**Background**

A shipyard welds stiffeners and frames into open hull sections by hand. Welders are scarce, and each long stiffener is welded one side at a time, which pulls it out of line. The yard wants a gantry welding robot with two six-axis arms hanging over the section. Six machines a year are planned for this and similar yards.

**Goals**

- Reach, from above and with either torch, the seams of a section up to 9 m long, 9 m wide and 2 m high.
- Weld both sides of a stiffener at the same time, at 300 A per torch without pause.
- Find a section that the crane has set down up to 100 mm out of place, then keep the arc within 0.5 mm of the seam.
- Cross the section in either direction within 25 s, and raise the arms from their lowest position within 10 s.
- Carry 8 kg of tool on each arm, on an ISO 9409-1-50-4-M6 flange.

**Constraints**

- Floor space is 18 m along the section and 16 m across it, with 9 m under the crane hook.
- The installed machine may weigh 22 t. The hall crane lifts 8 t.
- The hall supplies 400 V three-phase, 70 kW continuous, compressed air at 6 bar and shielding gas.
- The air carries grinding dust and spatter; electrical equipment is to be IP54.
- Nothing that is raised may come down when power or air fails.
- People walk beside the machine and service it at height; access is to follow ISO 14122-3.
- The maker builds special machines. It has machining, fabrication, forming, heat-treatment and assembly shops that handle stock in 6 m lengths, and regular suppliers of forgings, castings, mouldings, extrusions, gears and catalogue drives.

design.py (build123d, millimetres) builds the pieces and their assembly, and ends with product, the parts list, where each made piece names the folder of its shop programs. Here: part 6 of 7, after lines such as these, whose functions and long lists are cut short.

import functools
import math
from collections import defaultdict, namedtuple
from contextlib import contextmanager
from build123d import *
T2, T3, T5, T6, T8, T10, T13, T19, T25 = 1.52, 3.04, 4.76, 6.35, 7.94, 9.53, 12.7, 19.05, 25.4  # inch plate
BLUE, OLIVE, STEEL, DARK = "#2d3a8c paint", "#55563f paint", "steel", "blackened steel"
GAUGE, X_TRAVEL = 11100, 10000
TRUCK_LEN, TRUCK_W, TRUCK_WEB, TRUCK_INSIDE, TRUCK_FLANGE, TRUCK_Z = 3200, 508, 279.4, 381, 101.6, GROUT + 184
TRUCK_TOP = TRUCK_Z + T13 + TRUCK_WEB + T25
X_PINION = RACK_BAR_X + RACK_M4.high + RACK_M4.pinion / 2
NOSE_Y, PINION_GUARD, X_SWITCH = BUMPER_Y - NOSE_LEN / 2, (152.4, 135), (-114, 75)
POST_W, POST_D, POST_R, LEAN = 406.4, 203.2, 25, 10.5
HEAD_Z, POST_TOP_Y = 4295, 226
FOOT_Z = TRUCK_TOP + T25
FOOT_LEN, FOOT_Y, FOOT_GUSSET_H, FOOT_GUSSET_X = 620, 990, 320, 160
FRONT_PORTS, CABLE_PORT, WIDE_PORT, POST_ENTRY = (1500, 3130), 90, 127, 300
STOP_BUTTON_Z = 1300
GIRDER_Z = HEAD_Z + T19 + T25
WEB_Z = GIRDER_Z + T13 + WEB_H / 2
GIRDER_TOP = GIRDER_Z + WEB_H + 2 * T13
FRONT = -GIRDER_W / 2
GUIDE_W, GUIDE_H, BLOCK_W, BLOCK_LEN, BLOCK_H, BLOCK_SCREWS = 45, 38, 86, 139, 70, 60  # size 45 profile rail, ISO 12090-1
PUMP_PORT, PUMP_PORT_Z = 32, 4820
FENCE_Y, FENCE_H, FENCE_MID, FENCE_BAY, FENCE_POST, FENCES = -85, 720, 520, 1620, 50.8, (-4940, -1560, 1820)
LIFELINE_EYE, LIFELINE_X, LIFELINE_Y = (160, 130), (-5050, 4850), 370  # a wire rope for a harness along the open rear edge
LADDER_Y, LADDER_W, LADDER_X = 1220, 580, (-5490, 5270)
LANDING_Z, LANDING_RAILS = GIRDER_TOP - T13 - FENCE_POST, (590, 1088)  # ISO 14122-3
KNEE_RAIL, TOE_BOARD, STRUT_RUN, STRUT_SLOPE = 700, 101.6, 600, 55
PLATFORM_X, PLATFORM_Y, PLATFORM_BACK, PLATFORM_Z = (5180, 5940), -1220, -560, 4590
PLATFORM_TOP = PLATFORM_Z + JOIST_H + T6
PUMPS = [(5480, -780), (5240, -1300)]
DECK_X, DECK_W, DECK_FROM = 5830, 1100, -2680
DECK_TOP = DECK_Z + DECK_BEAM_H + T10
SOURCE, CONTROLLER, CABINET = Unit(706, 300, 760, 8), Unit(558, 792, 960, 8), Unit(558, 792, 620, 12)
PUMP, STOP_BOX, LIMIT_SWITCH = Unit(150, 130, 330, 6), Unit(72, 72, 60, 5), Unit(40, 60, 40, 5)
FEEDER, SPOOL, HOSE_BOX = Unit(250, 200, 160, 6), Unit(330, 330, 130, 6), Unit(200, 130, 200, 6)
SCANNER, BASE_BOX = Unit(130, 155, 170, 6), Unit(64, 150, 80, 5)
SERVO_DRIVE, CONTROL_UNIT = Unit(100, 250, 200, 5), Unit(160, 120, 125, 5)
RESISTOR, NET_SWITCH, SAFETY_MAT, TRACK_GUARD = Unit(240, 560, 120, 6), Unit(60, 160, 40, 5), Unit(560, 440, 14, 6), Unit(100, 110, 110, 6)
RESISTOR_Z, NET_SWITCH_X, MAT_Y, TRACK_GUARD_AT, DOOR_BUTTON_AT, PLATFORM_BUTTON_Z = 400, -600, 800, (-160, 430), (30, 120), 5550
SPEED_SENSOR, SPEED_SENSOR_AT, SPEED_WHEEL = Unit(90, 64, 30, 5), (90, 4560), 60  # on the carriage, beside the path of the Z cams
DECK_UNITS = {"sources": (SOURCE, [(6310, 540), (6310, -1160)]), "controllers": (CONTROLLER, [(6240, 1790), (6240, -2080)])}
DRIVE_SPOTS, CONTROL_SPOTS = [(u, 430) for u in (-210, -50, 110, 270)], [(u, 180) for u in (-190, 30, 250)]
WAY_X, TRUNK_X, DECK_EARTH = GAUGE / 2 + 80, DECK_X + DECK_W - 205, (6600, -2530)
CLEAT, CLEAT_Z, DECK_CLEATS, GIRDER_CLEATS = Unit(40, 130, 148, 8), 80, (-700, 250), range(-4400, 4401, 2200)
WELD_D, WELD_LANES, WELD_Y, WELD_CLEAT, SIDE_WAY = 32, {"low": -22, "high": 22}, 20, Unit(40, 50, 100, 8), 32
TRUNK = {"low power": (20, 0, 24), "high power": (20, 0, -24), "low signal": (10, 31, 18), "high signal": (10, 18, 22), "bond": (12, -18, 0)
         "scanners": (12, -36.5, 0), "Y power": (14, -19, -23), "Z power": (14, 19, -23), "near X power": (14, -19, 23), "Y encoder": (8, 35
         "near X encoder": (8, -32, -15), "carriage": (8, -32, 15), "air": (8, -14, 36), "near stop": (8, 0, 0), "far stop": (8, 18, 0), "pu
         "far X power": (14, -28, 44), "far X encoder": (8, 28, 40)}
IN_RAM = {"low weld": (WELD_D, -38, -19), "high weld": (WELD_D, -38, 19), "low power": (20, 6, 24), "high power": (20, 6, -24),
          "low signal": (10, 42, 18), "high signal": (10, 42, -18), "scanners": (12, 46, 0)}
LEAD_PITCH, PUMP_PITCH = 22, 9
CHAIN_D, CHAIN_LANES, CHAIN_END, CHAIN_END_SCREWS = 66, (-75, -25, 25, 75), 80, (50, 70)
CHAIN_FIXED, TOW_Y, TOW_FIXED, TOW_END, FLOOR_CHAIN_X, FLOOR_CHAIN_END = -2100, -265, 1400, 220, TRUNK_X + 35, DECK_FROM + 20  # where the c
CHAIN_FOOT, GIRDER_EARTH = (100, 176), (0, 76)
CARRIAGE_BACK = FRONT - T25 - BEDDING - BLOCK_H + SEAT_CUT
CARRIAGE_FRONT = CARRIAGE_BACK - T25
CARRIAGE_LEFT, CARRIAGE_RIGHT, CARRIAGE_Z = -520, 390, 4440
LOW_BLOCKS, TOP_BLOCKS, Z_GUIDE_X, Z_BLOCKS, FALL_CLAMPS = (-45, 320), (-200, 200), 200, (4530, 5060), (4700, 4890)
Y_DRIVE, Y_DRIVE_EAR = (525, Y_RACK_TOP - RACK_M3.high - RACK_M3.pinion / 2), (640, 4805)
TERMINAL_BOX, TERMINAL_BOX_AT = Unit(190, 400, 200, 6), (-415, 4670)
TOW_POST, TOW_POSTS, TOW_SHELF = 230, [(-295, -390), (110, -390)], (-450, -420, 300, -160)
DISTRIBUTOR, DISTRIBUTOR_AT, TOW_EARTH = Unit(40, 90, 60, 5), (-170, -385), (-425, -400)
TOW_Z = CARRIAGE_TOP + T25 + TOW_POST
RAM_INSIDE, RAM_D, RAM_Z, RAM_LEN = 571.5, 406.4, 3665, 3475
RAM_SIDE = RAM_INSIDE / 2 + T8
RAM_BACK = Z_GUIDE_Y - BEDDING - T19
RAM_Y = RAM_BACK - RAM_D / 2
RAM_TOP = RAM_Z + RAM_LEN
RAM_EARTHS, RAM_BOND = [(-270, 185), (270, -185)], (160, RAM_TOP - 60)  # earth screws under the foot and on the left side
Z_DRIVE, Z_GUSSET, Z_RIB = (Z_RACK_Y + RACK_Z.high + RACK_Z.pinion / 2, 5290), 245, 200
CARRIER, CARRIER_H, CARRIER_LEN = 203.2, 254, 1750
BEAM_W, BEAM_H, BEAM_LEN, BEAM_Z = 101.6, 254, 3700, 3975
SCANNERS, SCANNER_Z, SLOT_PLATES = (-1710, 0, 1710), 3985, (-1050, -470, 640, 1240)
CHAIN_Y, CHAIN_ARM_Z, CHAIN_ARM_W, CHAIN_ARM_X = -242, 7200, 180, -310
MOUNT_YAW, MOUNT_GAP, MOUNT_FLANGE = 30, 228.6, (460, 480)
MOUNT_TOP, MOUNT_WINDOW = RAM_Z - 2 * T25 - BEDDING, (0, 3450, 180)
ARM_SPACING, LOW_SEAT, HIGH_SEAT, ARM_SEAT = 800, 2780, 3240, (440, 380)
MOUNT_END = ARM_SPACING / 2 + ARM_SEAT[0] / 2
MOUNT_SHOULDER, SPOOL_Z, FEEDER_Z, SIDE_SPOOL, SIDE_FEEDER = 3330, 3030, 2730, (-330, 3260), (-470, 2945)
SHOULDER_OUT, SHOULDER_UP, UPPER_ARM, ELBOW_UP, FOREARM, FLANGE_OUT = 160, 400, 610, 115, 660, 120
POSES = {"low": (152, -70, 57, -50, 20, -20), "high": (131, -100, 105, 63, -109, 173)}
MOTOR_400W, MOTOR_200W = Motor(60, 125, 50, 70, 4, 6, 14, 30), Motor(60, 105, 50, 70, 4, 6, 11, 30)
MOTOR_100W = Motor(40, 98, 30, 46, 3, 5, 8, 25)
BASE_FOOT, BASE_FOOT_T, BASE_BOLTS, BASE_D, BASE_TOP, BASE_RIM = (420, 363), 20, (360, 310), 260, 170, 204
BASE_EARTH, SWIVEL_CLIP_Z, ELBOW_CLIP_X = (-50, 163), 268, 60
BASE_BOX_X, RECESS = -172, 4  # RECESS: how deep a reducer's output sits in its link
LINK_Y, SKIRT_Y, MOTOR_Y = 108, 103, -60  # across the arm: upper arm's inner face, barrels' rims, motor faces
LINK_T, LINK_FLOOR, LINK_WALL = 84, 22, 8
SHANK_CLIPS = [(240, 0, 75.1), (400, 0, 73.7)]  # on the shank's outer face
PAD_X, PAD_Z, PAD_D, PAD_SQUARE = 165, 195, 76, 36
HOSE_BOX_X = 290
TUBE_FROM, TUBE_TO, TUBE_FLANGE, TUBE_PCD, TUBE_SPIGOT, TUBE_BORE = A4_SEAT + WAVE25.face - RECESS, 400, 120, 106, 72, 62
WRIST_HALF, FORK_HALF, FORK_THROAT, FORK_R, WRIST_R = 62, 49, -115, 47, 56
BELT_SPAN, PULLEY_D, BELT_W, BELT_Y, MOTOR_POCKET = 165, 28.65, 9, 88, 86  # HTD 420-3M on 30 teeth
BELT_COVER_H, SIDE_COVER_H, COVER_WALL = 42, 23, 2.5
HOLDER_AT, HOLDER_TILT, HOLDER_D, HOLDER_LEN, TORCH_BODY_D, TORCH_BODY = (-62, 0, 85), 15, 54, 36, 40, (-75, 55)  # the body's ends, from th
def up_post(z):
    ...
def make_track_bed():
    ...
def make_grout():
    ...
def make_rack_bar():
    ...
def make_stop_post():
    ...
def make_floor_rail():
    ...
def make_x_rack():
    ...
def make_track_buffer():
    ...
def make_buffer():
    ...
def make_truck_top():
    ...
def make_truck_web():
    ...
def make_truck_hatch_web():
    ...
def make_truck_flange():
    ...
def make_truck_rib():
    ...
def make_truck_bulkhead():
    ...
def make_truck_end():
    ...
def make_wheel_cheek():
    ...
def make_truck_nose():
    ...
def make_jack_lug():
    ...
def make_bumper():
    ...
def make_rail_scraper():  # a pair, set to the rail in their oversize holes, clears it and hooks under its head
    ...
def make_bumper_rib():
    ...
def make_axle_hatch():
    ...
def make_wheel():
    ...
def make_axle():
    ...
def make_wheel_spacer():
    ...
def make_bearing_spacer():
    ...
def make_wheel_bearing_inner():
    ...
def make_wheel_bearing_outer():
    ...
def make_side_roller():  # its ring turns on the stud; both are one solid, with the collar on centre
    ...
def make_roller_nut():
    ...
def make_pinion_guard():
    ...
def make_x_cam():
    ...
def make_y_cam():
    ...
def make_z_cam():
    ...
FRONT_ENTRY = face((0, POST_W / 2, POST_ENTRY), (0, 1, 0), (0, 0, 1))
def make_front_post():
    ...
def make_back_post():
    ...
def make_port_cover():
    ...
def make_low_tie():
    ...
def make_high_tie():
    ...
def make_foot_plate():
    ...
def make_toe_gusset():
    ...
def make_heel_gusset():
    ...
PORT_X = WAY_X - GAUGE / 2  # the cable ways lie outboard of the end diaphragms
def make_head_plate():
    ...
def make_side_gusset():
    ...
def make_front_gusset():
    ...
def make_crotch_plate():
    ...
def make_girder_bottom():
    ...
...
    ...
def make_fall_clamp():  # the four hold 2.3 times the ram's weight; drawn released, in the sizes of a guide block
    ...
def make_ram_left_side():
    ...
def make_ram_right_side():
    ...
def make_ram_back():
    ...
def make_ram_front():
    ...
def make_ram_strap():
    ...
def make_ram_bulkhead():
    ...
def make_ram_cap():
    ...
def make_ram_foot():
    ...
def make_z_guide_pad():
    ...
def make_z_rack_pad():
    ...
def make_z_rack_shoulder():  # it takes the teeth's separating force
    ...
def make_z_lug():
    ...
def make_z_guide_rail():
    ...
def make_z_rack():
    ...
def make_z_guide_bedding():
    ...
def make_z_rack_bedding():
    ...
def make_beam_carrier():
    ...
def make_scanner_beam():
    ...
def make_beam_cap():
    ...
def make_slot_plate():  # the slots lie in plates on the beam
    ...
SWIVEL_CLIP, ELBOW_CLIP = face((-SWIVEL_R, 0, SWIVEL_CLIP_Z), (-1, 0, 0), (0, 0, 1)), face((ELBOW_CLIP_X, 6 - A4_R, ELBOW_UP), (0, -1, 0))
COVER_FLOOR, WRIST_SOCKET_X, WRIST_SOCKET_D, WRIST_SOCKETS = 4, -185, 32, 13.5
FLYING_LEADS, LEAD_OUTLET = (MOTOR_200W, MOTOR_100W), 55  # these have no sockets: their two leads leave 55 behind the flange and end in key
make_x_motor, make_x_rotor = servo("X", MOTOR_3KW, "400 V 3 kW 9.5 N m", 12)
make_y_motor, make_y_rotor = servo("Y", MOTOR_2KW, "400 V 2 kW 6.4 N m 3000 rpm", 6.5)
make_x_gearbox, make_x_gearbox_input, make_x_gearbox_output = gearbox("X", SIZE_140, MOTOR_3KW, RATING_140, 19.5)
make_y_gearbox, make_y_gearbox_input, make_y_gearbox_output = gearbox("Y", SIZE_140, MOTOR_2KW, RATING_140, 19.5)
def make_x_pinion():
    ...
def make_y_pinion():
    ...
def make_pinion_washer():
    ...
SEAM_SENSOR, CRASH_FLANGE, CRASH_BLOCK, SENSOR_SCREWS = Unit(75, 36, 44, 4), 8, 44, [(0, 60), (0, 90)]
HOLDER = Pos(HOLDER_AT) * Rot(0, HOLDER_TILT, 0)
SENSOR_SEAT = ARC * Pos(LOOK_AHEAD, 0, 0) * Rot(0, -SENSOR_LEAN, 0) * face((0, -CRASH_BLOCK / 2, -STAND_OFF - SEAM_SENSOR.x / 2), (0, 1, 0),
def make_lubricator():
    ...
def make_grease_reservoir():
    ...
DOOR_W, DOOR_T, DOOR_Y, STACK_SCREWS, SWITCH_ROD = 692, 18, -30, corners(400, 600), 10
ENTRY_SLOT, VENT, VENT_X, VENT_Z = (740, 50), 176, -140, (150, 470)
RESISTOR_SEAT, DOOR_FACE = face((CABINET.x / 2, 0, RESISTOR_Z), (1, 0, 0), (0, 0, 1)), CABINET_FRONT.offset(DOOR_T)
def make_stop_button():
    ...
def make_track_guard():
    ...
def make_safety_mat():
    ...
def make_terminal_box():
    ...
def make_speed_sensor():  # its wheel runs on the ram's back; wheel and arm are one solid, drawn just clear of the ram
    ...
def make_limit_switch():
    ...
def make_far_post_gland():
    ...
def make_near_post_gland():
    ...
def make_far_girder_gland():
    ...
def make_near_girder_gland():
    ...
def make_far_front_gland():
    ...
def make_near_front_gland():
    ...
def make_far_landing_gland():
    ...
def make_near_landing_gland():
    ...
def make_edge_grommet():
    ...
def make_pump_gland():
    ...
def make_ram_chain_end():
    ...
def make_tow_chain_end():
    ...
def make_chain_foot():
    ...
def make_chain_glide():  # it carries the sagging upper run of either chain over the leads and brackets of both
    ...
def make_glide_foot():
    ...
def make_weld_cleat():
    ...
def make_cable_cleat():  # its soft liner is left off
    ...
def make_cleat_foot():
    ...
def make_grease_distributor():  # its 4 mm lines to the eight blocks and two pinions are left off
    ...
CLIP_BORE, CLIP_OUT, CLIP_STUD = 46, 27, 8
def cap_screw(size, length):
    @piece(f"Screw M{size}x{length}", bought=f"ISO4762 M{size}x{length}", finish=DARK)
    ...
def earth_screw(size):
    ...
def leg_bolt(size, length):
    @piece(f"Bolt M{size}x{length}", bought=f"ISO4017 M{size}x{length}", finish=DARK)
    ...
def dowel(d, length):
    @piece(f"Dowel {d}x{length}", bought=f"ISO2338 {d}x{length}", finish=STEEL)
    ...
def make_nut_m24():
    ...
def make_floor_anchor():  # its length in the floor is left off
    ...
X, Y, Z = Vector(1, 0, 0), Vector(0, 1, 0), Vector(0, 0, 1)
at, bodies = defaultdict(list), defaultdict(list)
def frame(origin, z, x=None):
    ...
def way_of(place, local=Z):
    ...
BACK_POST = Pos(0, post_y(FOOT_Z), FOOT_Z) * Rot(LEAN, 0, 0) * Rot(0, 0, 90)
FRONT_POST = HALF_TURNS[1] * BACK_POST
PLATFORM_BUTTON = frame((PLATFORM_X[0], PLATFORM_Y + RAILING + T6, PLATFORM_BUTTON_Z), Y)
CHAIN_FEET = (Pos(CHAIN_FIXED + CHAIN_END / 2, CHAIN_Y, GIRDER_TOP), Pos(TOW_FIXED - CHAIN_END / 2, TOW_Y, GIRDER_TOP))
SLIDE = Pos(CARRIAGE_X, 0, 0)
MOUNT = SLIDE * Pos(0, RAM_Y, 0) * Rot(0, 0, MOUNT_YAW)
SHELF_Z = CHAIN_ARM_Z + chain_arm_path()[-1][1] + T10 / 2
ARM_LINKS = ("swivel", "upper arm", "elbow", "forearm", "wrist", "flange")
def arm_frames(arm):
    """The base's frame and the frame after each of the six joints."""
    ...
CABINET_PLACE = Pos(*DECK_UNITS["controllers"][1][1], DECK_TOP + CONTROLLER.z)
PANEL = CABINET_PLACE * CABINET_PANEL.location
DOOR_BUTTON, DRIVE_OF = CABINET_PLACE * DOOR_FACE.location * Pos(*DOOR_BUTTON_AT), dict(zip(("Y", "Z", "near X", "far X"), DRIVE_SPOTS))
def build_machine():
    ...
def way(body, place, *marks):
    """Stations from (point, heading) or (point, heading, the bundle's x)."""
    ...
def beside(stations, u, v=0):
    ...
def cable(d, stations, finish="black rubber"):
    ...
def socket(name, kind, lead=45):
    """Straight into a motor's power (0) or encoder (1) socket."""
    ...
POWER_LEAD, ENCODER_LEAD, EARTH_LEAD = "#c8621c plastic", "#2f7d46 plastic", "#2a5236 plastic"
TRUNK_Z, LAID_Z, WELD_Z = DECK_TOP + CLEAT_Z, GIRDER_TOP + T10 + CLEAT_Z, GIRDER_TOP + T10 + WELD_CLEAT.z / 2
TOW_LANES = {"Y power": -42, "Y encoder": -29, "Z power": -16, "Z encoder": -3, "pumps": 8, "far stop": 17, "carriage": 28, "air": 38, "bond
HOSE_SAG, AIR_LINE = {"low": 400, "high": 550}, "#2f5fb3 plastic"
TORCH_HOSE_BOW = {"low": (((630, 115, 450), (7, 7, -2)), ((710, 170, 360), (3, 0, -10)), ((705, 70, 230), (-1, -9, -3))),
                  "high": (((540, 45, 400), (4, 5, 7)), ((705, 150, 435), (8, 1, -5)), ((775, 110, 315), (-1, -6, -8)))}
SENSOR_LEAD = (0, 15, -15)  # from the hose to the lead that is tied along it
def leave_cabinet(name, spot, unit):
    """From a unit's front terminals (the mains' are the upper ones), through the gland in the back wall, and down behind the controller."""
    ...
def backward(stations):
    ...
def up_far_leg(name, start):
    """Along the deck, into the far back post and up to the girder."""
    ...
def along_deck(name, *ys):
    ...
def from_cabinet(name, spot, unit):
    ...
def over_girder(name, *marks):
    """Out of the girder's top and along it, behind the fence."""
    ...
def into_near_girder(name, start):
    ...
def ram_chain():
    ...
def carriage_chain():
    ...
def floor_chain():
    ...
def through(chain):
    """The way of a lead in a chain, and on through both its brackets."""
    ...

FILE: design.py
def to_ram_chain(name, start):
    return up_far_leg(name, start) + over_girder(name, ((CHAIN_FIXED + 1000, POST_TOP_Y, LAID_Z), -X, Z), ((CHAIN_FIXED + 700, FENCE_Y, LAID_Z), (-0.6, -0.8, 0), Z))


def down_ram(name, lane):
    """From under the fence, through the long chain, over the ram's top and down inside it."""
    turn = way("gantry", Pos(), ((CHAIN_FIXED + 430, CHAIN_Y, LAID_Z - 15), -X))
    bow = way("ram", SLIDE, ((0, CHAIN_Y - 200, SHELF_Z + 130), (0, -1, 0.6)), ((0, RAM_Y + 170, SHELF_Z + 220), -Y), ((0, RAM_Y, SHELF_Z + 50), -Z), ((0, RAM_Y, RAM_Z + 450), -Z))
    return beside(turn + through(ram_chain()), lane) + beside(bow, *IN_RAM[name][1:])


def to_tow_chain(name):
    return over_girder(name, ((TOW_FIXED - 280, POST_TOP_Y, LAID_Z), -X, Z), ((TOW_FIXED - 530, 75, LAID_Z + 85), -Y, Z),
                       ((TOW_FIXED - 530, FENCE_Y - 25, LAID_Z - 15), (0, -1, -0.5), (0, -0.5, 1)))


def to_carriage(name):
    return to_tow_chain(name) + beside(way("gantry", Pos(), ((TOW_FIXED - 300, TOW_Y, LAID_Z - 30), X)) + through(carriage_chain()), TOW_LANES[name])


def wire_deck():
    """Mains and gas from the hall; supply, stop circuit and field bus to sources and controllers; the frame's earth; the work leads."""
    (plc, _, contactor), (_, sources), (_, controllers), high = CONTROL_SPOTS, DECK_UNITS["sources"], DECK_UNITS["controllers"], DECK_TOP + 170

    def into_back(unit, spot, lane, z):
        x, y = spot
        run = [((TRUNK_X + lane, -1100, high), Y)] * (y > 0) + [((TRUNK_X + 50 + lane / 2, y - 250, high), Y)] * (y > CABINET_PLACE.position.Y)
        return way("gantry", Pos(), *run, ((x + unit.x / 2 + 25, y - 90, DECK_TOP + z), -X), ((x + unit.x / 2, y - 90, DECK_TOP + z), -X))

    cable(36, beside(through(floor_chain()), 0) + backward(leave_cabinet("mains", contactor, CONTROL_UNIT)))
    cable(10, leave_cabinet("earth", contactor, CONTROL_UNIT) + way("gantry", Pos(*DECK_EARTH, DECK_TOP + 6), ((70, 0, 25), (-1, 0, -0.6)), ((6.5, 0, 0), -X)), EARTH_LEAD)
    for k, (source, controller) in enumerate(zip(sources, controllers)):
        cable(18, leave_cabinet(f"supply {k}", contactor, CONTROL_UNIT) + into_back(SOURCE, source, -30, 300))
        cable(18, leave_cabinet(f"supply {k + 2}", contactor, CONTROL_UNIT) + into_back(CONTROLLER, controller, 30, 200))
        cable(10, leave_cabinet(f"link {k}", plc, CONTROL_UNIT) + into_back(CONTROLLER, controller, 60, 140))
        rise = way("gantry", Pos(), ((TRUNK_X + 60, DECK_FROM + 1150, high), Y))
        cable(12, beside(through(floor_chain()) + rise, 28 + 14 * k) + into_back(SOURCE, source, 0, 220), AIR_LINE)  # shielding gas
        cable(8, way("gantry", Pos(0, 0, DECK_TOP + 640), ((controller[0] + CONTROLLER.x / 2, controller[1] - math.copysign(365, controller[1]), 0), X),
                     ((TRUNK_X + 20, source[1] + math.copysign(140, source[1]), -40), (0, -source[1], 0)), ((source[0] + SOURCE.x / 2, source[1], 0), -X)))
    for k, (x, y) in enumerate(sources):  # each runs on for 15 m to a clamp on the work; drawn as far as the floor
        lane, rim = -560 + 24 * k, GAUGE / 2 - TRUCK_W / 2
        cable(20, way("gantry", Pos(), ((x - SOURCE.x / 2, y + 105, DECK_TOP + 270), -X), ((DECK_X + 20, (y + lane) / 2, DECK_TOP + 45), (0, lane - y, 0)),
                      ((GAUGE / 2 + 130, lane, DECK_TOP + 10), -X), ((rim, lane, TRUCK_TOP + 16), -X), ((rim - 170, lane - 60, 200), -Z), ((rim - 420, lane - 150, 12), -X), ((rim - 900, lane - 150, 12), -X)))
    switch = Pos(GAUGE / 2 + X_SWITCH[0] - LIMIT_SWITCH.x / 2, X_SWITCH[1] - NOSE_Y, TRUCK_Z - LIMIT_SWITCH.z / 2)
    cable(6, leave_cabinet("X switch", plc, CONTROL_UNIT)
          + way("gantry", Pos(TRUNK_X - 70, DECK_FROM, DECK_TOP), ((0, 30, 50), -Y), ((0, -40, -60), -Z), ((-100, 90, -230), (-1, 0.6, 0)))
          + way("gantry", switch, ((420, 20, 150), -X), ((240, 20, 150), -X), ((135, 20, 210), -X), ((-50, 0, 80), -Z), ((0, 0, 0), X)))


def wire_gantry():
    plc, supply, _ = CONTROL_SPOTS
    for kind, (job, finish) in enumerate((("power", POWER_LEAD), ("encoder", ENCODER_LEAD))):
        def lead(axis):
            name = f"{axis} {job}"
            return name, from_cabinet(name, DRIVE_OF[axis], SERVO_DRIVE)

        d, shift = TRUNK[f"Y {job}"][0], LEAD_PITCH * kind
        round_nose = lambda x: way("gantry", Pos(x + X_PINION + 125 + shift, 0, DECK_TOP + 25), ((0, NOSE_Y - 300, 0), Y), ((0, NOSE_Y + 150, 0), Y), ((-70, NOSE_Y + 225, -15), -X))
        cable(d, lead("far X")[1] + way("gantry", Pos(), ((TRUNK_X - 300, 1150 + shift, DECK_TOP + 25), -X)) + round_nose(GAUGE / 2) + socket("far X", kind), finish)
        head = way("gantry", Pos(-WAY_X, POST_TOP_Y, 0), ((0, 0, GIRDER_Z + 40), -Z, Y), ((0, 0, HEAD_Z - 20), -Z, Y))
        post = way("gantry", Pos(-GAUGE / 2, 0, 0) * BACK_POST, ((0, PORT_X, up_post(HEAD_Z - 300)), -Z), ((0, 0, POST_ENTRY + 180), -Z), ((0, 25 - POST_W / 2, POST_ENTRY), -Y), ((0, -POST_W / 2 - 20, POST_ENTRY), -Y))
        cable(d, into_near_girder(*lead("near X")) + beside(head + post, shift) + round_nose(-GAUGE / 2) + socket("near X", kind), finish)
        for axis, rise in (("Y", 300), ("Z", 240)):
            name = f"{axis} {job}"
            loop = way("carriage", SLIDE * Pos(0, TOW_Y + TOW_LANES[name], TOW_Z), ((-20, -10, rise / 2), Z), ((150, -110, rise), X))
            drop = way("carriage", SLIDE, ((Y_DRIVE[0], Z_DRIVE[0] - 100, TOW_Z + 150 + shift), -Y)) * (axis == "Y")
            cable(d, up_far_leg(*lead(axis)) + to_carriage(name) + loop + drop + socket(axis, kind, 90), finish)
    cable(10, leave_cabinet("resistor", DRIVE_OF["Z"], SERVO_DRIVE)[:4] + way("gantry", CABINET_PLACE * RESISTOR_SEAT.location, ((-RESISTOR.x / 2, 100, 70), X)), POWER_LEAD)
    for spots, unit in ((CONTROL_SPOTS, CONTROL_UNIT), (DRIVE_SPOTS, SERVO_DRIVE)):
        for (u0, v), (u1, _) in zip(spots, spots[1:]):
            cable(12, way("gantry", PANEL, ((u0 + unit.x / 2, v, 60), X), ((u1 - unit.x / 2, v, 60), X)))
    for k in (0, -1):
        u = (CONTROL_SPOTS[k][0] + DRIVE_SPOTS[k][0]) / 2
        cable(12, way("gantry", PANEL, ((u, plc[1] + CONTROL_UNIT.y / 2, 60), Y), ((u, DRIVE_SPOTS[k][1] - SERVO_DRIVE.y / 2, 60), Y)))
    cable(5, way("gantry", PANEL, ((supply[0], supply[1] + 45, CONTROL_UNIT.z), Z)) + way("gantry", CABINET_PLACE, ((VENT_X, 45 - CABINET.y / 2, VENT_Z[0] + VENT / 2), -Z)))


def wire_safety():
    """Each leg's stop button is the junction of its landing's mat and its truck's two guards; the far one, of the platform's button too."""
    plc = CONTROL_SPOTS[0]
    for name, s, ladder_x, reach in (("near stop", -1, LADDER_X[0], into_near_girder), ("far stop", 1, LADDER_X[1], up_far_leg)):
        leg = Pos(s * GAUGE / 2, 0, 0)
        button, cell = leg * FRONT_POST * Pos(0, 0, up_post(STOP_BUTTON_Z)), Pos(s * WAY_X, 0, 0)
        down = (way("gantry", cell, *[((0, SIDE_WAY - POST_TOP_Y, z), -Z) for z in (GIRDER_Z + 40, HEAD_Z - 20)])
                + way("gantry", leg * FRONT_POST, ((-50, s * PORT_X, up_post(HEAD_Z - 250)), -Z))
                + way("gantry", button, ((-30, 0, 100), -Z), ((25 - POST_D / 2, 0, 0), -X), ((-POST_D / 2, 0, 0), -X)))
        cable(TRUNK[name][0], reach(name, from_cabinet(name, plc, CONTROL_UNIT)) + way("gantry", cell, ((0, 20, WEB_Z - 80), -Y)) + down)
        mat = way("gantry", Pos(ladder_x + s * 150, MAT_Y - SAFETY_MAT.x / 2, LANDING_Z + FENCE_POST / 2 + T5 + 5), ((0, 0, 0), -Y), ((0, -100, 40), -Y))
        top = way("gantry", cell * Pos(0, WELD_Y + SIDE_WAY, GIRDER_TOP), ((s * 90, 230, 12), -Y), ((0, 45, 55), -Y), ((0, 0, 15), -Z), ((0, 0, -40), -Z))
        cable(6, mat + top + beside(down, 8))
        for n in (-1, 1):
            out = (way("gantry", button, ((-POST_D / 2, 4 * n, -7), X), ((25 - POST_D / 2, 4 * n, -7), X), ((-40, 4 * n, -100), -Z))
                   + way("gantry", leg * FRONT_POST * FRONT_ENTRY.location, ((0, -n * SIDE_WAY, -25), Z), ((0, -n * SIDE_WAY, 15), Z)))
            guard = (n * TRACK_GUARD_AT[0], n * (TRUCK_LEN / 2 + T13 + TRACK_GUARD.z / 2), TRACK_GUARD_AT[1] + TRACK_GUARD.y / 2)
            rim = [((TRUCK_W / 2 - 10, y, FOOT_Z + z), Y * n) for y, z in ((200 * n - FOOT_Y, 100), (n * (FOOT_Y + FOOT_LEN / 2), 22))]
            cable(6, out + way("gantry", leg, *rim, ((guard[0], n * TRUCK_LEN / 2, TRUCK_TOP + 20), Y * n), (guard, -Z)))
    lead = way("gantry", PLATFORM_BUTTON, ((0, STOP_BOX.y / 2, 30), Y), ((0, PLATFORM_BUTTON_Z - PLATFORM_TOP - 80, 30), Y))
    lead += way("gantry", Pos(), ((PLATFORM_X[0], PLATFORM_Y + 150, PLATFORM_TOP + 8), Y), ((PLATFORM_X[0] + 100, PLATFORM_BACK - 20, PLATFORM_TOP + 8), X))
    cable(6, lead + way("gantry", Pos(WAY_X, FRONT, PUMP_PORT_Z + PUMP_PITCH), ((0, -30, 0), Y), ((0, 110, 0), Y)) + beside(down, -8))
    cable(6, way("gantry", PANEL, ((plc[0], plc[1] + 45, CONTROL_UNIT.z), Z)) + way("gantry", DOOR_BUTTON, ((0, 0, -DOOR_T - 30), Z), ((0, 0, 0), Z)))
    rope = GIRDER_TOP + LIFELINE_EYE[1] - 30
    cable(8, way("gantry", Pos(0, LIFELINE_Y, rope), ((LIFELINE_X[0] + 42, 0, 0), X), ((LIFELINE_X[1] - 42, 0, 0), X)), STEEL)  # the lifeline; its shackles are left off


def bond_carriage():
    """From the deck's earth screw to the girder's, and on through the chain to the carriage's."""
    stud = CHAIN_FEET[1] * Pos(*GIRDER_EARTH, T10 + 7)
    deck = way("gantry", Pos(*DECK_EARTH, DECK_TOP + 7), ((0, 6.5, 0), Y)) + along_deck("bond", -1100, 600)
    cable(TRUNK["bond"][0], up_far_leg("bond", deck) + to_tow_chain("bond") + way("gantry", stud, ((-150, 0, 20), X), ((-5, 0, 0), X)), EARTH_LEAD)
    loop = way("gantry", stud, ((0, 5, 0), Y), ((-60, 75, 25), -X), ((-110, 25, 40), -Y))
    end = way("carriage", SLIDE * Pos(*TOW_EARTH, TOW_Z + T6 + 7), ((130, 185, 20), -X), ((0, 60, 5), -Y), ((0, 5, 0), -Y))
    cable(TRUNK["bond"][0], loop + beside(through(carriage_chain()), TOW_LANES["bond"]) + end, EARTH_LEAD)


def wire_carriage():
    """Field bus and air to the terminal box, and on to switches and clamps; the ram's earth bond, with slack for the stroke."""
    (box_x, box_z), box_y = TERMINAL_BOX_AT, CARRIAGE_FRONT - 60
    top, side, wall = box_z + TERMINAL_BOX.y / 2, box_x + TERMINAL_BOX.x / 2, SLIDE * Pos(0, CARRIAGE_FRONT - 20, 0)
    starts = {"carriage": from_cabinet("carriage", CONTROL_SPOTS[0], CONTROL_UNIT), "air": beside(through(floor_chain()), -30) + along_deck("air", -1100, 600)}
    for k, (name, start) in enumerate(starts.items()):
        drop = way("carriage", SLIDE * Pos(-15 * k, 0, 0), ((box_x + 120, TOW_SHELF[1], TOW_Z + 30), -Y), ((box_x + 60, box_y + 20, TOW_Z - 150), -Z), ((box_x + 60, box_y + 20, top), -Z))
        cable(8, up_far_leg(name, start) + to_carriage(name) + drop, AIR_LINE if k else "black rubber")
    switch = Y_SWITCH[1] + LIMIT_SWITCH.x / 2
    cable(5, way("carriage", SLIDE, ((box_x - TERMINAL_BOX.x / 2, box_y, Y_SWITCH[1]), -X), ((CARRIAGE_LEFT - 45, CARRIAGE_FRONT - 5, switch), Y),
                 ((CARRIAGE_LEFT + 20, CARRIAGE_BACK + 14, switch + 35), X), ((Y_SWITCH[0], CARRIAGE_BACK + 14, switch), -Z)))
    cable(5, way("carriage", wall, ((side, 0, Z_SWITCH[1]), X), ((Z_SWITCH[0] - LIMIT_SWITCH.x / 2, 0, Z_SWITCH[1]), X)))
    past, under = Z_SWITCH[1] - 12, SPEED_SENSOR_AT[1] - 10  # between the left block and clamp, then under the Z switch
    cable(5, way("carriage", wall, ((side, 0, past), X), ((-130, 0, past), X), ((-20, 0, under), X), ((SPEED_SENSOR_AT[0] - SPEED_SENSOR.x / 2, 0, under), X)))
    for x1, z in Z_CLAMPS:
        x0 = side if x1 < 0 else BLOCK_W / 2 - Z_GUIDE_X
        cable(6, way("carriage", wall, ((x0, 0, z - 30), X), ((x1 - BLOCK_W / 2, 0, z - 30), X)), AIR_LINE)
    (x, y), stud = TOW_EARTH, (-RAM_SIDE - 6, RAM_Y + RAM_BOND[0], RAM_BOND[1])
    cable(12, way("ram", SLIDE, (stud, -X), ((x - 15, RAM_BACK + 30, RAM_TOP - 300), -Z))
          + way("carriage", SLIDE, ((x, box_y - 40, TOW_Z - 200), -Z), ((x - 110, box_y, top + 110), -X), ((x - 190, y - 90, TOW_Z - 100), Z), ((x - 45, y, TOW_Z + 16), X), ((x - 5, y, TOW_Z + 13), X)))
    cable(90, way("carriage", SLIDE, ((TOW_SHELF[0] + 60, CHAIN_Y + 25, TOW_Z + T6), Z))
          + way("ram", SLIDE, ((300, CHAIN_Y + 40, RAM_TOP - 950), (0.8, 0, 0.6)), ((620, CHAIN_Y + 40, RAM_TOP - 400), Z), ((100, RAM_BACK, RAM_TOP - 100), -Y)),
          "#a9abb0 plastic")  # a conduit to the ram


def pipe_lubricators():
    """Both grease lines enter the girder beside the pumps' cable, and leave its top in the two places that the bundle has free."""
    (x0, y0), (x1, y1), z = *PUMPS, PLATFORM_TOP + TOE_BOARD + 20
    port = lambda k: way("gantry", Pos(WAY_X + k * PUMP_PITCH, FRONT, PUMP_PORT_Z), ((0, 110, 0), -Y), ((0, -30, 0), -Y))
    cable(6, up_far_leg("pumps", from_cabinet("pumps", CONTROL_SPOTS[1], CONTROL_UNIT)) + port(-1) + way("gantry", Pos(), ((x0 + PUMP.x / 2, y0 + 30, z), -X)))
    cable(6, way("gantry", Pos(0, 0, z), ((x0 - PUMP.x / 2, y0, 0), -X), ((x1 + 50, y0 - 150, 0), -Y), ((x1 + 50, y1 + PUMP.y / 2, 0), -Y)))
    outlets = ([((x0 + PUMP.x / 2, y0 - 30, z), X)], [((x1 + 20, y1 + PUMP.y / 2, z + 20), Y), ((x0, y0 - 200, z - 30), X), ((WAY_X + 30, y0, z - 20), Y)])
    for k, (marks, place) in enumerate(zip(outlets, ("pumps", "far stop"))):
        inlet = way("carriage", SLIDE * Pos(*DISTRIBUTOR_AT, TOW_Z + T6), ((20 - 30 * k, DISTRIBUTOR.x / 2, CHAIN_D / 2), -Y))
        cable(6, way("gantry", Pos(), *marks) + backward(port(k)) + to_carriage(place) + inlet, "#d8d4c0 plastic")


def wire_scanners():
    """One cable comes down the ram to the switch, which has a lead to each scanner."""
    front, z, top = RAM_Y - RAM_D / 2, RAM_Z + CARRIER_H / 2, RAM_Z + CARRIER_H
    inside, before, end, crest = front - CARRIER / 2, front - CARRIER - BEAM_W - 40, CARRIER_LEN / 2, BEAM_Z + BEAM_H / 2 + 12
    out = way("ram", SLIDE, ((0, front + 40, z), -Y), ((0, front - 20, z), -Y), ((-120, inside, z), -X), ((-end - 10, inside, z), -X), ((-end - 85, inside, z + 75), Z),
              ((-end - 10, inside, top + 20), X), ((NET_SWITCH_X - NET_SWITCH.y / 2, inside, top + 20), X))
    cable(12, to_ram_chain("scanners", from_cabinet("scanners", CONTROL_SPOTS[0], CONTROL_UNIT)) + down_ram("scanners", 0) + out)
    for k, x in enumerate(SCANNERS):
        s = math.copysign(1, x - NET_SWITCH_X)
        port = NET_SWITCH_X + 45 * (k - 1)
        cable(8, way("ram", SLIDE, ((port, inside, top + NET_SWITCH.z), Z), ((port, inside - 70, crest + 30), -Y), ((port + s * 120, before + 80 + 10 * k, crest), X * s),
                     ((x - s * 380, before + 80 + 10 * k, crest), X * s), ((x - s * 250, before + 10, crest + 3), (s, -0.3, -0.3)), ((x - s * SCANNER.y / 2, before, SCANNER_Z + 30), X * s)))


def earth_arm(arm):
    """A bond from the ram's foot to the arm's base; the low one's spare length hangs in a coil."""
    x, y, z, r = -250, 300, 2130, 75
    coil = [((x + 4 * k, y - r + r * math.cos(a), z - r * math.sin(a)), (0, -math.sin(a), -math.cos(a))) for k in range(11) for a in [k * math.pi / 2]]
    spare = way("ram", MOUNT, ((x, y, MOUNT_SHOULDER - 100), -Z), *coil, ((x - 60, y - 10, LOW_SEAT - 180), Z)) * (arm == "low")
    foot = way("ram", SLIDE * Pos(0, RAM_Y, RAM_Z - T25 - 8), ((*RAM_EARTHS[arm == "high"], 0), -Z))
    cable(10, foot + spare + way("ram", arm_frames(arm)[0] * Pos(*BASE_EARTH, BASE_FOOT_T + 6), ((0, 45, 0), -Y), ((0, 6.5, 0), -Y)), EARTH_LEAD)


def feed_arm(arm):
    """From the deck: the controller's two cables to the base, and the source's hose pack to the wire feeder; the wire from its spool."""
    k, s = (0, -1) if arm == "low" else (1, 1)
    base, window = arm_frames(arm)[0], MOUNT_WINDOW[1]

    def from_controller(name, z, dy=100):
        unit, spots = DECK_UNITS["controllers"]
        x, y = spots[k]
        start = way("gantry", Pos(), ((x + unit.x / 2, y + dy, DECK_TOP + z), X))
        if y < 0:
            return start + way("gantry", Pos(), ((TRUNK_X + 50, y + dy + 150, DECK_TOP + z - 40), Y)) + way("gantry", Pos(), ((TRUNK_X + 30, DECK_CLEATS[0], DECK_TOP + z / 2 + 100), Y)) + along_deck(name, 0, 600)
        return start + way("gantry", Pos(), ((TRUNK_X + 70, (y + dy + 865) / 2, DECK_TOP + z / 2 + 50), (0, 865 - y, -300)))

    for name, y, lane, z in ((f"{arm} power", -35, s * 34, 320), (f"{arm} signal", 35, s * 14, 260)):
        drop = way("ram", MOUNT, ((10 + s * 20, -s * y, RAM_Z + 40), -Z), ((10 + s * 20, -s * y, window - 110), -Z), *[((-10, -s * y, LOW_SEAT + 100), -Z)] * (arm == "low"))
        plug = way("ram", base, ((BASE_BOX_X - BASE_BOX.x / 2 - 14, y, BASE_FOOT_T + 45), X))
        cable(TRUNK[name][0], to_ram_chain(name, from_controller(name, z)) + down_ram(name, lane) + drop + plug)
    (x, y), post = DECK_UNITS["sources"][1][k], Pos(GAUGE / 2, 0, 0) * FRONT_POST
    entry = (post * FRONT_ENTRY.location).position
    start = way("gantry", Pos(), ((x + SOURCE.x / 2, y + 40, DECK_TOP + 480), X), ((TRUNK_X + 80, y + 40 + s * 125, DECK_TOP + 430), Y * s),
                *[((TRUNK_X + 80, entry.Y + 200, DECK_TOP + 400), -Y)] * (arm == "low"))
    rise = (way("gantry", Pos(), ((TRUNK_X - 150, entry.Y, entry.Z + 100), -X, Z))
            + way("gantry", post, ((0, POST_W / 2 + 40, POST_ENTRY), -Y, Z), ((0, POST_W / 2 - 25, POST_ENTRY), -Y, Z), ((0, 0, POST_ENTRY + 180), Z, Y), ((0, PORT_X, up_post(HEAD_Z - 300)), Z, Y))
            + way("gantry", Pos(WAY_X, -POST_TOP_Y, 0), ((0, 0, HEAD_Z - 20), Z), ((0, 0, GIRDER_Z + 40), Z))
            + way("gantry", Pos(WAY_X, WELD_Y, 0), ((0, 0, GIRDER_TOP - 40), Z), ((0, 0, GIRDER_TOP + 15), Z), ((-150, 0, GIRDER_TOP + 165), -X, Z), ((-750, 0, WELD_Z), -X, Z))
            + way("gantry", Pos(), ((CHAIN_FIXED + 1150, WELD_Y, WELD_Z), -X, Z), ((CHAIN_FIXED + 900, FENCE_Y, WELD_Z), (-0.8, -0.6, 0), Z)))
    out = way("ram", MOUNT, ((-45, -s * 20, RAM_Z + 40), -Z), ((-45, -s * 20, window + 120), -Z), ((-45, -s * 135, window + 10), Y * -s))
    if arm == "low":
        out += way("ram", MOUNT, ((-230, 360, window - 20), (-1, 0, -0.4)), ((-480, 320, SPOOL_Z + 120), (-0.7, -0.15, -1)), ((-MOUNT_END - 80, 250, FEEDER_Z + 140), (-0.5, -0.2, -1)), ((-MOUNT_END - 110, FEEDER.y / 2, FEEDER_Z), -Y))
    else:
        out += way("ram", MOUNT, ((-45, -290, window - 150), -Z), ((-100, -280, SIDE_FEEDER[1] + 130), -Z), ((SIDE_FEEDER[0] + FEEDER.y / 2, -230, SIDE_FEEDER[1]), -X))
    cable(WELD_D, start + beside(rise, WELD_LANES[arm]) + down_ram(f"{arm} weld", s * 85) + out)
    if arm == "low":
        spool, feeder = (-MOUNT_END - 70, 0, SPOOL_Z), (-MOUNT_END - 70, 0, FEEDER_Z)
    else:
        spool, feeder = ((x, -MOUNT_GAP / 2 - 70, z) for x, z in (SIDE_SPOOL, SIDE_FEEDER))
    inlet = Vector(feeder) + Z * FEEDER.x / 2
    toward = (inlet - Vector(spool)).normalized()
    cable(10, way("ram", MOUNT, (Vector(spool) + toward * SPOOL.x / 2, toward), (inlet, -Z)))  # the wire's conduit


def dress_arm(arm):
    """The harness outside the arm, a power and an encoder lead to each motor; the torch's hose; the sensor's lead."""
    base, a1, a2, a3, a4, a5, a6 = arm_frames(arm)
    swivel, upper, elbow, forearm, wrist, flange = (f"{arm} {link}" for link in ARM_LINKS)
    fork, tool = a4 * frame((FOREARM, 0, 0), Y), a6 * frame((FLANGE_OUT, 0, 0), X)
    clip = lambda plane, ahead: plane.from_local_coords((ahead, 0, CLIP_OUT))
    to_swivel = (way("ram", base, ((BASE_BOX_X, 0, BASE_FOOT_T + BASE_BOX.z - 1.5), Z, Y))
                 + [station for share in (0.25, 0.7) for station in way("ram", base * Rot(0, 0, share * POSES[arm][0]), ((BASE_BOX_X - 55, 0, BASE_TOP + 15), -Y, Z))]
                 + way(swivel, a1, (clip(SWIVEL_CLIP, -14), Z, Y), (clip(SWIVEL_CLIP, 14), Z, Y)))
    to_shoulder = to_swivel + way(swivel, a1, ((-140, -10, 440), Z, Y), ((-60, 0, 535), (1, 0, 0.8), Y))
    to_elbow = (to_shoulder + way(upper, a2 * Pos(0, LINK_Y, 0), ((350, -30, 210), (0, 0.4, -1), Y), ((165, 55, 115), (-0.4, 1, -0.2), X),
                                  *[((x + ahead, out + CLIP_OUT, 0), X, -Y) for (x, _, out), ahead in zip(SHANK_CLIPS, (-12, 12))],
                                  ((470, LINK_T + CLIP_OUT, 65), (0.3, 0, 1), -Y), ((530, 42, 260), -Y, -Z))
                + way(elbow, a3, ((-165, 0, -40), (0.3, -0.8, 0.5), X)))
    to_wrist = (to_elbow + way(elbow, a3, ((-60, -105, ELBOW_UP), X, -Y), (clip(ELBOW_CLIP, -14), X, -Y), (clip(ELBOW_CLIP, 14), X, -Y), ((TUBE_TO + 40, -110, ELBOW_UP), X, -Y))
                + way(forearm, a4, ((TUBE_TO + 130, -175, 0), -X, Y)))
    lid = -WRIST_HALF - SIDE_COVER_H
    for n, trunk in enumerate((to_swivel, to_shoulder, to_elbow, to_elbow, to_wrist, to_wrist), 1):
        for kind, s in enumerate((1, -1)):
            run, d = beside(trunk, 9 * ((n - 1) % 3 - 1), 9 * (2 * (n > 3) + kind - 1.5)), (7 if n > 4 else 9, 6)[kind]
            if n <= 4:
                cable(d, run + way(elbow, a3, ((-185, -115, ELBOW_UP - 55), Z)) * (n == 4) + socket(f"{arm} A{n}", kind, 25))
                continue
            x, y = WRIST_SOCKET_X + (n - 5.5) * WRIST_SOCKETS, s * WRIST_SOCKETS / 2
            cable(d, run + way(forearm, fork, ((x, y, lid - 30), Z), ((x, y, lid - 15), Z)))
            plug = way(forearm, fork, ((x, y, lid + 12), Z))  # the motor's own lead, plugged under the cover
            if n == 5:
                cable(d, plug + way(forearm, fork, ((-BELT_SPAN - MOTOR_200W.frame / 2 - 4.5, 4 * s, -42), Z), ((-BELT_SPAN - MOTOR_200W.frame / 2 - 4, 4 * s, WRIST_HALF - LEAD_OUTLET - 8), Z)))
            else:
                channel = way(forearm, fork * Pos(0, 4 * s, lid), ((x + 22, 0, 29), X), ((-118, 0, 13), (1, 0, -0.3)), ((-22, 0, 7), X), ((0, 0, 29), Z))
                cable(d, plug + channel + way(wrist, a5, ((0, -MOTOR_100W.frame * 5 / 8, -4 * s), Y)))
    port, half = PAD_Z + T6 + 120, HOSE_BOX.x / 2 + 20
    x, y, z = (-MOUNT_END - 120, -50, FEEDER_Z) if arm == "low" else (SIDE_FEEDER[0], -MOUNT_GAP / 2 - 120, SIDE_FEEDER[1])
    inlet, back = (a3 * Pos(HOSE_BOX_X - half, 0, port)).position, way_of(a3, -X)
    hang = way("ram", MOUNT, ((x, y, z - FEEDER.x / 2), -Z), ((x + 30, y - 60, z - 650), (0.15, -0.1, -1)))
    top, rise = hang[-1][1].position, inlet + back * 120 - Z * 150
    low = top + (rise - top) * 0.65
    loop = way(elbow, Pos(), ((low.X, low.Y, inlet.Z - HOSE_SAG[arm]), (rise.X - top.X, rise.Y - top.Y, 0)), (rise, Z - back * 0.3))
    cable(26, hang + loop + way(elbow, a3, ((HOSE_BOX_X - half, 0, port), X)))
    holder = tool * HOLDER
    sensor = (way(flange, holder, ((0, 38, TORCH_BODY[0]), Z), ((10, 38, TORCH_BODY[1]), (0.3, 0, 1)))
              + way(flange, tool * SENSOR_SEAT * Pos(-SEAM_SENSOR.x / 2, 0, SEAM_SENSOR.z / 2), ((-15, 0, 0), X), ((0, 0, 0), X)))
    for d, shift, end in ((24, Pos(), way(flange, holder, ((0, 0, TORCH_BODY[0]), Z))), (6, Pos(SENSOR_LEAD), sensor)):
        *bow, rise = TORCH_HOSE_BOW[arm]
        cable(d, way(elbow, a3 * shift, ((HOSE_BOX_X + half, 0, port), X), *bow) + way(flange, a3 * shift, rise) + end)


def lay_cables():
    for chain, lanes in ((ram_chain, CHAIN_LANES), (carriage_chain, CHAIN_LANES[1:3]), (floor_chain, CHAIN_LANES[1:3])):
        for lane in lanes:
            cable(CHAIN_D, beside(chain(), lane), "#26262c plastic")
    wire_deck()
    wire_gantry()
    wire_safety()
    bond_carriage()
    wire_carriage()
    pipe_lubricators()
    wire_scanners()
    for arm in POSES:
        earth_arm(arm)
        feed_arm(arm)
        dress_arm(arm)


# ================================================================ a work cycle: scan, weld two fillets along the girder, weld up their ends, go home
FLAT_WELD = {"low": (121, -106, 103, -139, 51, -29), "high": (84, -69, 10, -79, -51, 113)}  # the seam sensors lead
UPRIGHT_WELD = {"low": (131, -113, 122, -99, 47, 12), "high": (73, -93, 64, -93, -84, 29)}


def arms_to(poses):
    return {f"{arm} A{n + 1}": angle - POSES[arm][n] for arm in poses for n, angle in enumerate(poses[arm])}


if __name__ == "__main__":
    build_machine()
    assembly = Compound(children=[
        *[place * make_track_bed() for place in at["Track bed"]],  # Track bed
        *[place * leg_bolt(16, 60)() for place in at["Bolt M16x60"]],  # Bolt M16x60
        *[place * make_rack_bar() for place in at["Rack bar"]],  # Rack bar
        *[place * make_stop_post() for place in at["Stop post"]],  # Stop post
        *[place * make_floor_anchor() for place in at["Floor anchor"]],  # Floor anchor
        *[place * make_floor_rail() for place in at["Floor rail"]],  # Floor rail

        *[place * cap_screw(12, 35)() for place in at["Screw M12x35"]],  # Screw M12x35
        *[place * make_grout() for place in at["Grout"]],  # Grout
        *[place * make_x_rack() for place in at["X rack"]],  # X rack
        *[place * cap_screw(8, 40)() for place in at["Screw M8x40"]],  # Screw M8x40
        *[place * dowel(8, 50)() for place in at["Dowel 8x50"]],  # Dowel 8x50
        *[place * make_track_buffer() for place in at["Track buffer"]],  # Track buffer
        *[place * make_x_cam() for place in at["X cam"]],  # X cam
        *[place * make_truck_top() for place in at["Truck top"]],  # Truck top
        *[place * make_truck_bulkhead() for place in at["Truck bulkhead"]],  # Truck bulkhead
        *[place * make_wheel_cheek() for place in at["Wheel cheek"]],  # Wheel cheek
        *[place * make_truck_hatch_web() for place in at["Truck hatch web"]],  # Truck hatch web
        *[place * make_truck_flange() for place in at["Truck flange"]],  # Truck flange
        *[place * make_truck_rib() for place in at["Truck rib"]],  # Truck rib
        *[place * make_truck_web() for place in at["Truck web"]],  # Truck web
        *[place * make_truck_end() for place in at["Truck end"]],  # Truck end
        *[place * make_truck_nose() for place in at["Truck nose"]],  # Truck nose
        *[place * make_bumper_rib() for place in at["Bumper rib"]],  # Bumper rib
        *[place * make_bumper() for place in at["Bumper"]],  # Bumper
        *[place * make_jack_lug() for place in at["Jack lug"]],  # Jack lug
        *[place * make_pinion_guard() for place in at["Pinion guard"]],  # Pinion guard
        *[place * make_wheel() for place in at["Wheel"]],  # Wheel
        *[place * make_wheel_bearing_outer() for place in at["Wheel bearing outer"]],  # Wheel bearing outer
        *[place * make_wheel_bearing_inner() for place in at["Wheel bearing inner"]],  # Wheel bearing inner
        *[place * make_bearing_spacer() for place in at["Bearing spacer"]],  # Bearing spacer
        *[place * make_wheel_spacer() for place in at["Wheel spacer"]],  # Wheel spacer
        *[place * make_axle() for place in at["Axle"]],  # Axle
        *[place * cap_screw(6, 30)() for place in at["Screw M6x30"]],  # Screw M6x30
        *[place * make_axle_hatch() for place in at["Axle hatch"]],  # Axle hatch
        *[place * cap_screw(6, 12)() for place in at["Screw M6x12"]],  # Screw M6x12
        *[place * make_side_roller() for place in at["Side roller"]],  # Side roller
        *[place * make_roller_nut() for place in at["Roller nut"]],  # Roller nut
        *[place * make_rail_scraper() for place in at["Rail scraper"]],  # Rail scraper
        *[place * cap_screw(12, 30)() for place in at["Screw M12x30"]],  # Screw M12x30
        *[place * make_track_guard() for place in at["Track guard"]],  # Track guard
        *[place * cap_screw(6, 16)() for place in at["Screw M6x16"]],  # Screw M6x16
        *[place * make_x_gearbox() for place in at["X gearbox"]],  # X gearbox
        *[place * make_x_gearbox_input() for place in at["X gearbox input"]],  # X gearbox input
        *[place * make_x_gearbox_output() for place in at["X gearbox output"]],  # X gearbox output
        *[place * make_x_pinion() for place in at["X pinion"]],  # X pinion
        *[place * make_pinion_washer() for place in at["Pinion washer"]],  # Pinion washer
        *[place * leg_bolt(16, 40)() for place in at["Bolt M16x40"]],  # Bolt M16x40
        *[place * cap_screw(12, 40)() for place in at["Screw M12x40"]],  # Screw M12x40
        *[place * dowel(10, 40)() for place in at["Dowel 10x40"]],  # Dowel 10x40
        *[place * make_x_motor() for place in at["X motor"]],  # X motor
        *[place * make_x_rotor() for place in at["X rotor"]],  # X rotor
        *[place * cap_screw(8, 25)() for place in at["Screw M8x25"]],  # Screw M8x25
        *[place * make_limit_switch() for place in at["Limit switch"]],  # Limit switch
        *[place * cap_screw(5, 12)() for place in at["Screw M5x12"]],  # Screw M5x12
        *[place * make_deck_bearer() for place in at["Deck bearer"]],  # Deck bearer
        *[place * make_deck_beam() for place in at["Deck beam"]],  # Deck beam
        at["Front deck sheet"][0] * make_front_deck_sheet(),  # Front deck sheet-1
        at["Middle deck sheet"][0] * make_middle_deck_sheet(),  # Middle deck sheet-1
        at["Back deck sheet"][0] * make_back_deck_sheet(),  # Back deck sheet-1
        *[place * make_railing_foot() for place in at["Railing foot"]],  # Railing foot
        *[place * make_deck_baluster() for place in at["Deck baluster"]],  # Deck baluster
        *[place * make_deck_handrail() for place in at["Deck handrail"]],  # Deck handrail
        at["Deck toe board"][0] * make_deck_toe_board(),  # Deck toe board-1
        *[place * make_back_post() for place in at["Back post"]],  # Back post
        *[place * make_low_tie() for place in at["Low tie"]],  # Low tie
        *[place * make_high_tie() for place in at["High tie"]],  # High tie
        *[place * make_front_post() for place in at["Front post"]],  # Front post
        *[place * make_head_plate() for place in at["Head plate"]],  # Head plate
        *[place * make_foot_plate() for place in at["Foot plate"]],  # Foot plate
        *[place * make_toe_gusset() for place in at["Toe gusset"]],  # Toe gusset
        *[place * make_heel_gusset() for place in at["Heel gusset"]],  # Heel gusset
        *[place * make_front_gusset() for place in at["Front gusset"]],  # Front gusset
        *[place * make_crotch_plate() for place in at["Crotch plate"]],  # Crotch plate
        *[place * make_side_gusset() for place in at["Side gusset"]],  # Side gusset
        *[place * leg_bolt(24, 50)() for place in at["Bolt M24x50"]],  # Bolt M24x50
        *[place * dowel(16, 50)() for place in at["Dowel 16x50"]],  # Dowel 16x50
        *[place * make_stop_button() for place in at["Stop button"]],  # Stop button
        at["Near post gland"][0] * make_near_post_gland(),  # Near post gland-1
        at["Near front gland"][0] * make_near_front_gland(),  # Near front gland-1
        *[place * make_port_cover() for place in at["Port cover"]],  # Port cover
        at["Far post gland"][0] * make_far_post_gland(),  # Far post gland-1
        at["Far front gland"][0] * make_far_front_gland(),  # Far front gland-1
        *[place * make_girder_bottom() for place in at["Girder bottom"]],  # Girder bottom
        *[place * make_diaphragm() for place in at["Diaphragm"]],  # Diaphragm
        *[place * make_front_web() for place in at["Front web"]],  # Front web
        *[place * make_web_stiffener() for place in at["Web stiffener"]],  # Web stiffener
        *[place * make_back_web() for place in at["Back web"]],  # Back web
        *[place * make_girder_top() for place in at["Girder top"]],  # Girder top
        *[place * make_girder_end() for place in at["Girder end"]],  # Girder end
        *[place * make_girder_seat() for place in at["Girder seat"]],  # Girder seat
        at["End box face"][0] * make_end_box_face(),  # End box face-1
        *[place * make_end_gusset() for place in at["End gusset"]],  # End gusset
        *[place * make_y_rack_pad() for place in at["Y rack pad"]],  # Y rack pad
        *[place * make_girder_lip() for place in at["Girder lip"]],  # Girder lip
        *[place * make_y_guide_pad() for place in at["Y guide pad"]],  # Y guide pad
        *[place * make_y_guide_shoulder() for place in at["Y guide shoulder"]],  # Y guide shoulder
        *[place * make_y_cam() for place in at["Y cam"]],  # Y cam
        *[place * make_guide_guard() for place in at["Guide guard"]],  # Guide guard
        *[place * make_cleat_foot() for place in at["Cleat foot"]],  # Cleat foot
        *[place * make_chain_foot() for place in at["Chain foot"]],  # Chain foot
        *[place * make_lifeline_eye() for place in at["Lifeline eye"]],  # Lifeline eye
        *[place * make_glide_foot() for place in at["Glide foot"]],  # Glide foot
        *[place * make_chain_glide() for place in at["Chain glide"]],  # Chain glide
        *[place * make_fence_post() for place in at["Fence post"]],  # Fence post
        *[place * make_fence_stub() for place in at["Fence stub"]],  # Fence stub
        *[place * make_fence_rail() for place in at["Fence rail"]],  # Fence rail
        *[place * make_outrigger() for place in at["Outrigger"]],  # Outrigger
        at["Outrigger bar"][0] * make_outrigger_bar(),  # Outrigger bar-1
        *[place * make_platform_joist() for place in at["Platform joist"]],  # Platform joist
        *[place * make_platform_trimmer() for place in at["Platform trimmer"]],  # Platform trimmer
        at["Platform floor"][0] * make_platform_floor(),  # Platform floor-1
        *[place * make_platform_post() for place in at["Platform post"]],  # Platform post
        *[place * make_platform_baluster() for place in at["Platform baluster"]],  # Platform baluster
        *[place * make_girder_baluster() for place in at["Girder baluster"]],  # Girder baluster
        at["End handrail"][0] * make_end_handrail(),  # End handrail-1
        at["Front handrail"][0] * make_front_handrail(),  # Front handrail-1
        *[place * make_toe_board() for place in at["Toe board"]],  # Toe board
        *[place * make_knee_rail() for place in at["Knee rail"]],  # Knee rail
        at["Platform brace"][0] * make_platform_brace(),  # Platform brace-1
        at["Button plate"][0] * make_button_plate(),  # Button plate-1
        *[place * leg_bolt(20, 40)() for place in at["Bolt M20x40"]],  # Bolt M20x40
        *[place * leg_bolt(24, 70)() for place in at["Bolt M24x70"]],  # Bolt M24x70
        *[place * make_nut_m24() for place in at["Nut M24"]],  # Nut M24
        *[place * dowel(16, 40)() for place in at["Dowel 16x40"]],  # Dowel 16x40
        at["Near low stay"][0] * make_near_low_stay(),  # Near low stay-1
        at["Near high stay"][0] * make_near_high_stay(),  # Near high stay-1
        *[place * make_landing_joist() for place in at["Landing joist"]],  # Landing joist
        *[place * make_landing() for place in at["Landing"]],  # Landing
        *[place * make_ladder_stile() for place in at["Ladder stile"]],  # Ladder stile
        *[place * make_ladder_rung() for place in at["Ladder rung"]],  # Ladder rung
        *[place * make_ladder_crossbar() for place in at["Ladder crossbar"]],  # Ladder crossbar
        *[place * make_cage_hoop() for place in at["Cage hoop"]],  # Cage hoop
        *[place * make_near_cage_strip() for place in at["Near cage strip"]],  # Near cage strip
        *[place * make_sign() for place in at["Sign"]],  # Sign
        *[place * make_landing_post() for place in at["Landing post"]],  # Landing post
        *[place * make_safety_mat() for place in at["Safety mat"]],  # Safety mat
        *[place * cap_screw(6, 10)() for place in at["Screw M6x10"]],  # Screw M6x10
        at["Far low stay"][0] * make_far_low_stay(),  # Far low stay-1
        at["Far high stay"][0] * make_far_high_stay(),  # Far high stay-1
        *[place * make_far_cage_strip() for place in at["Far cage strip"]],  # Far cage strip
        *[place * make_landing_strut() for place in at["Landing strut"]],  # Landing strut
        at["Near girder gland"][0] * make_near_girder_gland(),  # Near girder gland-1
        at["Near landing gland"][0] * make_near_landing_gland(),  # Near landing gland-1
        *[place * make_edge_grommet() for place in at["Edge grommet"]],  # Edge grommet
        *[place * make_end_cover() for place in at["End cover"]],  # End cover
        *[place * cap_screw(8, 16)() for place in at["Screw M8x16"]],  # Screw M8x16
        at["Far girder gland"][0] * make_far_girder_gland(),  # Far girder gland-1
        at["Far landing gland"][0] * make_far_landing_gland(),  # Far landing gland-1
        at["Pump gland"][0] * make_pump_gland(),  # Pump gland-1
        *[place * make_cable_cleat() for place in at["Cable cleat"]],  # Cable cleat
        *[place * cap_screw(8, 12)() for place in at["Screw M8x12"]],  # Screw M8x12
        *[place * make_weld_cleat() for place in at["Weld cleat"]],  # Weld cleat
        *[place * earth_screw(6)() for place in at["Earth screw M6"]],  # Earth screw M6
        *[place * make_ram_chain_end() for place in at["Ram chain end"]],  # Ram chain end
        *[place * make_tow_chain_end() for place in at["Tow chain end"]],  # Tow chain end
        *[place * make_y_guide_bedding() for place in at["Y guide bedding"]],  # Y guide bedding
        *[place * make_y_guide_rail() for place in at["Y guide rail"]],  # Y guide rail
        *[place * make_y_guide_block() for place in at["Y guide block"]],  # Y guide block
        at["Y rack bedding"][0] * make_y_rack_bedding(),  # Y rack bedding-1
        at["Y rack"][0] * make_y_rack(),  # Y rack-1
        *[place * cap_screw(8, 35)() for place in at["Screw M8x35"]],  # Screw M8x35
        *[place * dowel(8, 40)() for place in at["Dowel 8x40"]],  # Dowel 8x40
        *[place * make_y_stop_plate() for place in at["Y stop plate"]],  # Y stop plate
        *[place * make_y_stop() for place in at["Y stop"]],  # Y stop
        *[place * cap_screw(10, 20)() for place in at["Screw M10x20"]],  # Screw M10x20
        *[place * make_buffer() for place in at["Buffer"]],  # Buffer
        *[place * cap_screw(5, 10)() for place in at["Screw M5x10"]],  # Screw M5x10
        *[place * make_drip_tray() for place in at["Drip tray"]],  # Drip tray
        *[place * make_lubricator() for place in at["Lubricator"]],  # Lubricator
        *[place * make_grease_reservoir() for place in at["Grease reservoir"]],  # Grease reservoir
        at["Carriage plate"][0] * make_carriage_plate(),  # Carriage plate-1
        at["Carriage saddle"][0] * make_carriage_saddle(),  # Carriage saddle-1
        at["Z drive plate"][0] * make_z_drive_plate(),  # Z drive plate-1
        at["Z drive gusset"][0] * make_z_drive_gusset(),  # Z drive gusset-1
        at["Z drive rib"][0] * make_z_drive_rib(),  # Z drive rib-1
        *[place * make_tow_post() for place in at["Tow post"]],  # Tow post
        at["Tow shelf"][0] * make_tow_shelf(),  # Tow shelf-1
        *[place * make_y_striker() for place in at["Y striker"]],  # Y striker
        *[place * make_z_guide_block() for place in at["Z guide block"]],  # Z guide block
        *[place * make_fall_clamp() for place in at["Fall clamp"]],  # Fall clamp
        *[place * cap_screw(10, 40)() for place in at["Screw M10x40"]],  # Screw M10x40
        at["Speed sensor"][0] * make_speed_sensor(),  # Speed sensor-1
        at["Terminal box"][0] * make_terminal_box(),  # Terminal box-1
        *[place * make_saddle_bedding() for place in at["Saddle bedding"]],  # Saddle bedding
        at["Grease distributor"][0] * make_grease_distributor(),  # Grease distributor-1
        at["Y gearbox"][0] * make_y_gearbox(),  # Y gearbox-1
        at["Y gearbox input"][0] * make_y_gearbox_input(),  # Y gearbox input-1
        at["Y gearbox output"][0] * make_y_gearbox_output(),  # Y gearbox output-1
        at["Y pinion"][0] * make_y_pinion(),  # Y pinion-1
        at["Y motor"][0] * make_y_motor(),  # Y motor-1
        at["Y rotor"][0] * make_y_rotor(),  # Y rotor-1
        at["Ram back"][0] * make_ram_back(),  # Ram back-1
        *[place * make_ram_bulkhead() for place in at["Ram bulkhead"]],  # Ram bulkhead
        at["Ram left side"][0] * make_ram_left_side(),  # Ram left side-1
        at["Ram right side"][0] * make_ram_right_side(),  # Ram right side-1
        at["Ram front"][0] * make_ram_front(),  # Ram front-1
        at["Ram foot"][0] * make_ram_foot(),  # Ram foot-1
        at["Ram cap"][0] * make_ram_cap(),  # Ram cap-1
        at["Ram strap"][0] * make_ram_strap(),  # Ram strap-1
        *[place * make_z_guide_pad() for place in at["Z guide pad"]],  # Z guide pad
        *[place * make_z_lug() for place in at["Z lug"]],  # Z lug
        *[place * make_z_cam() for place in at["Z cam"]],  # Z cam
        at["Z rack pad"][0] * make_z_rack_pad(),  # Z rack pad-1
        at["Z rack shoulder"][0] * make_z_rack_shoulder(),  # Z rack shoulder-1
        at["Beam carrier"][0] * make_beam_carrier(),  # Beam carrier-1
        at["Scanner beam"][0] * make_scanner_beam(),  # Scanner beam-1
        *[place * make_beam_cap() for place in at["Beam cap"]],  # Beam cap
        *[place * make_slot_plate() for place in at["Slot plate"]],  # Slot plate
        *[place * make_z_guide_bedding() for place in at["Z guide bedding"]],  # Z guide bedding
        *[place * make_z_guide_rail() for place in at["Z guide rail"]],  # Z guide rail
        at["Z rack bedding"][0] * make_z_rack_bedding(),  # Z rack bedding-1
        at["Z rack"][0] * make_z_rack(),  # Z rack-1
        *[place * cap_screw(8, 45)() for place in at["Screw M8x45"]],  # Screw M8x45
        at["Z stop"][0] * make_z_stop(),  # Z stop-1
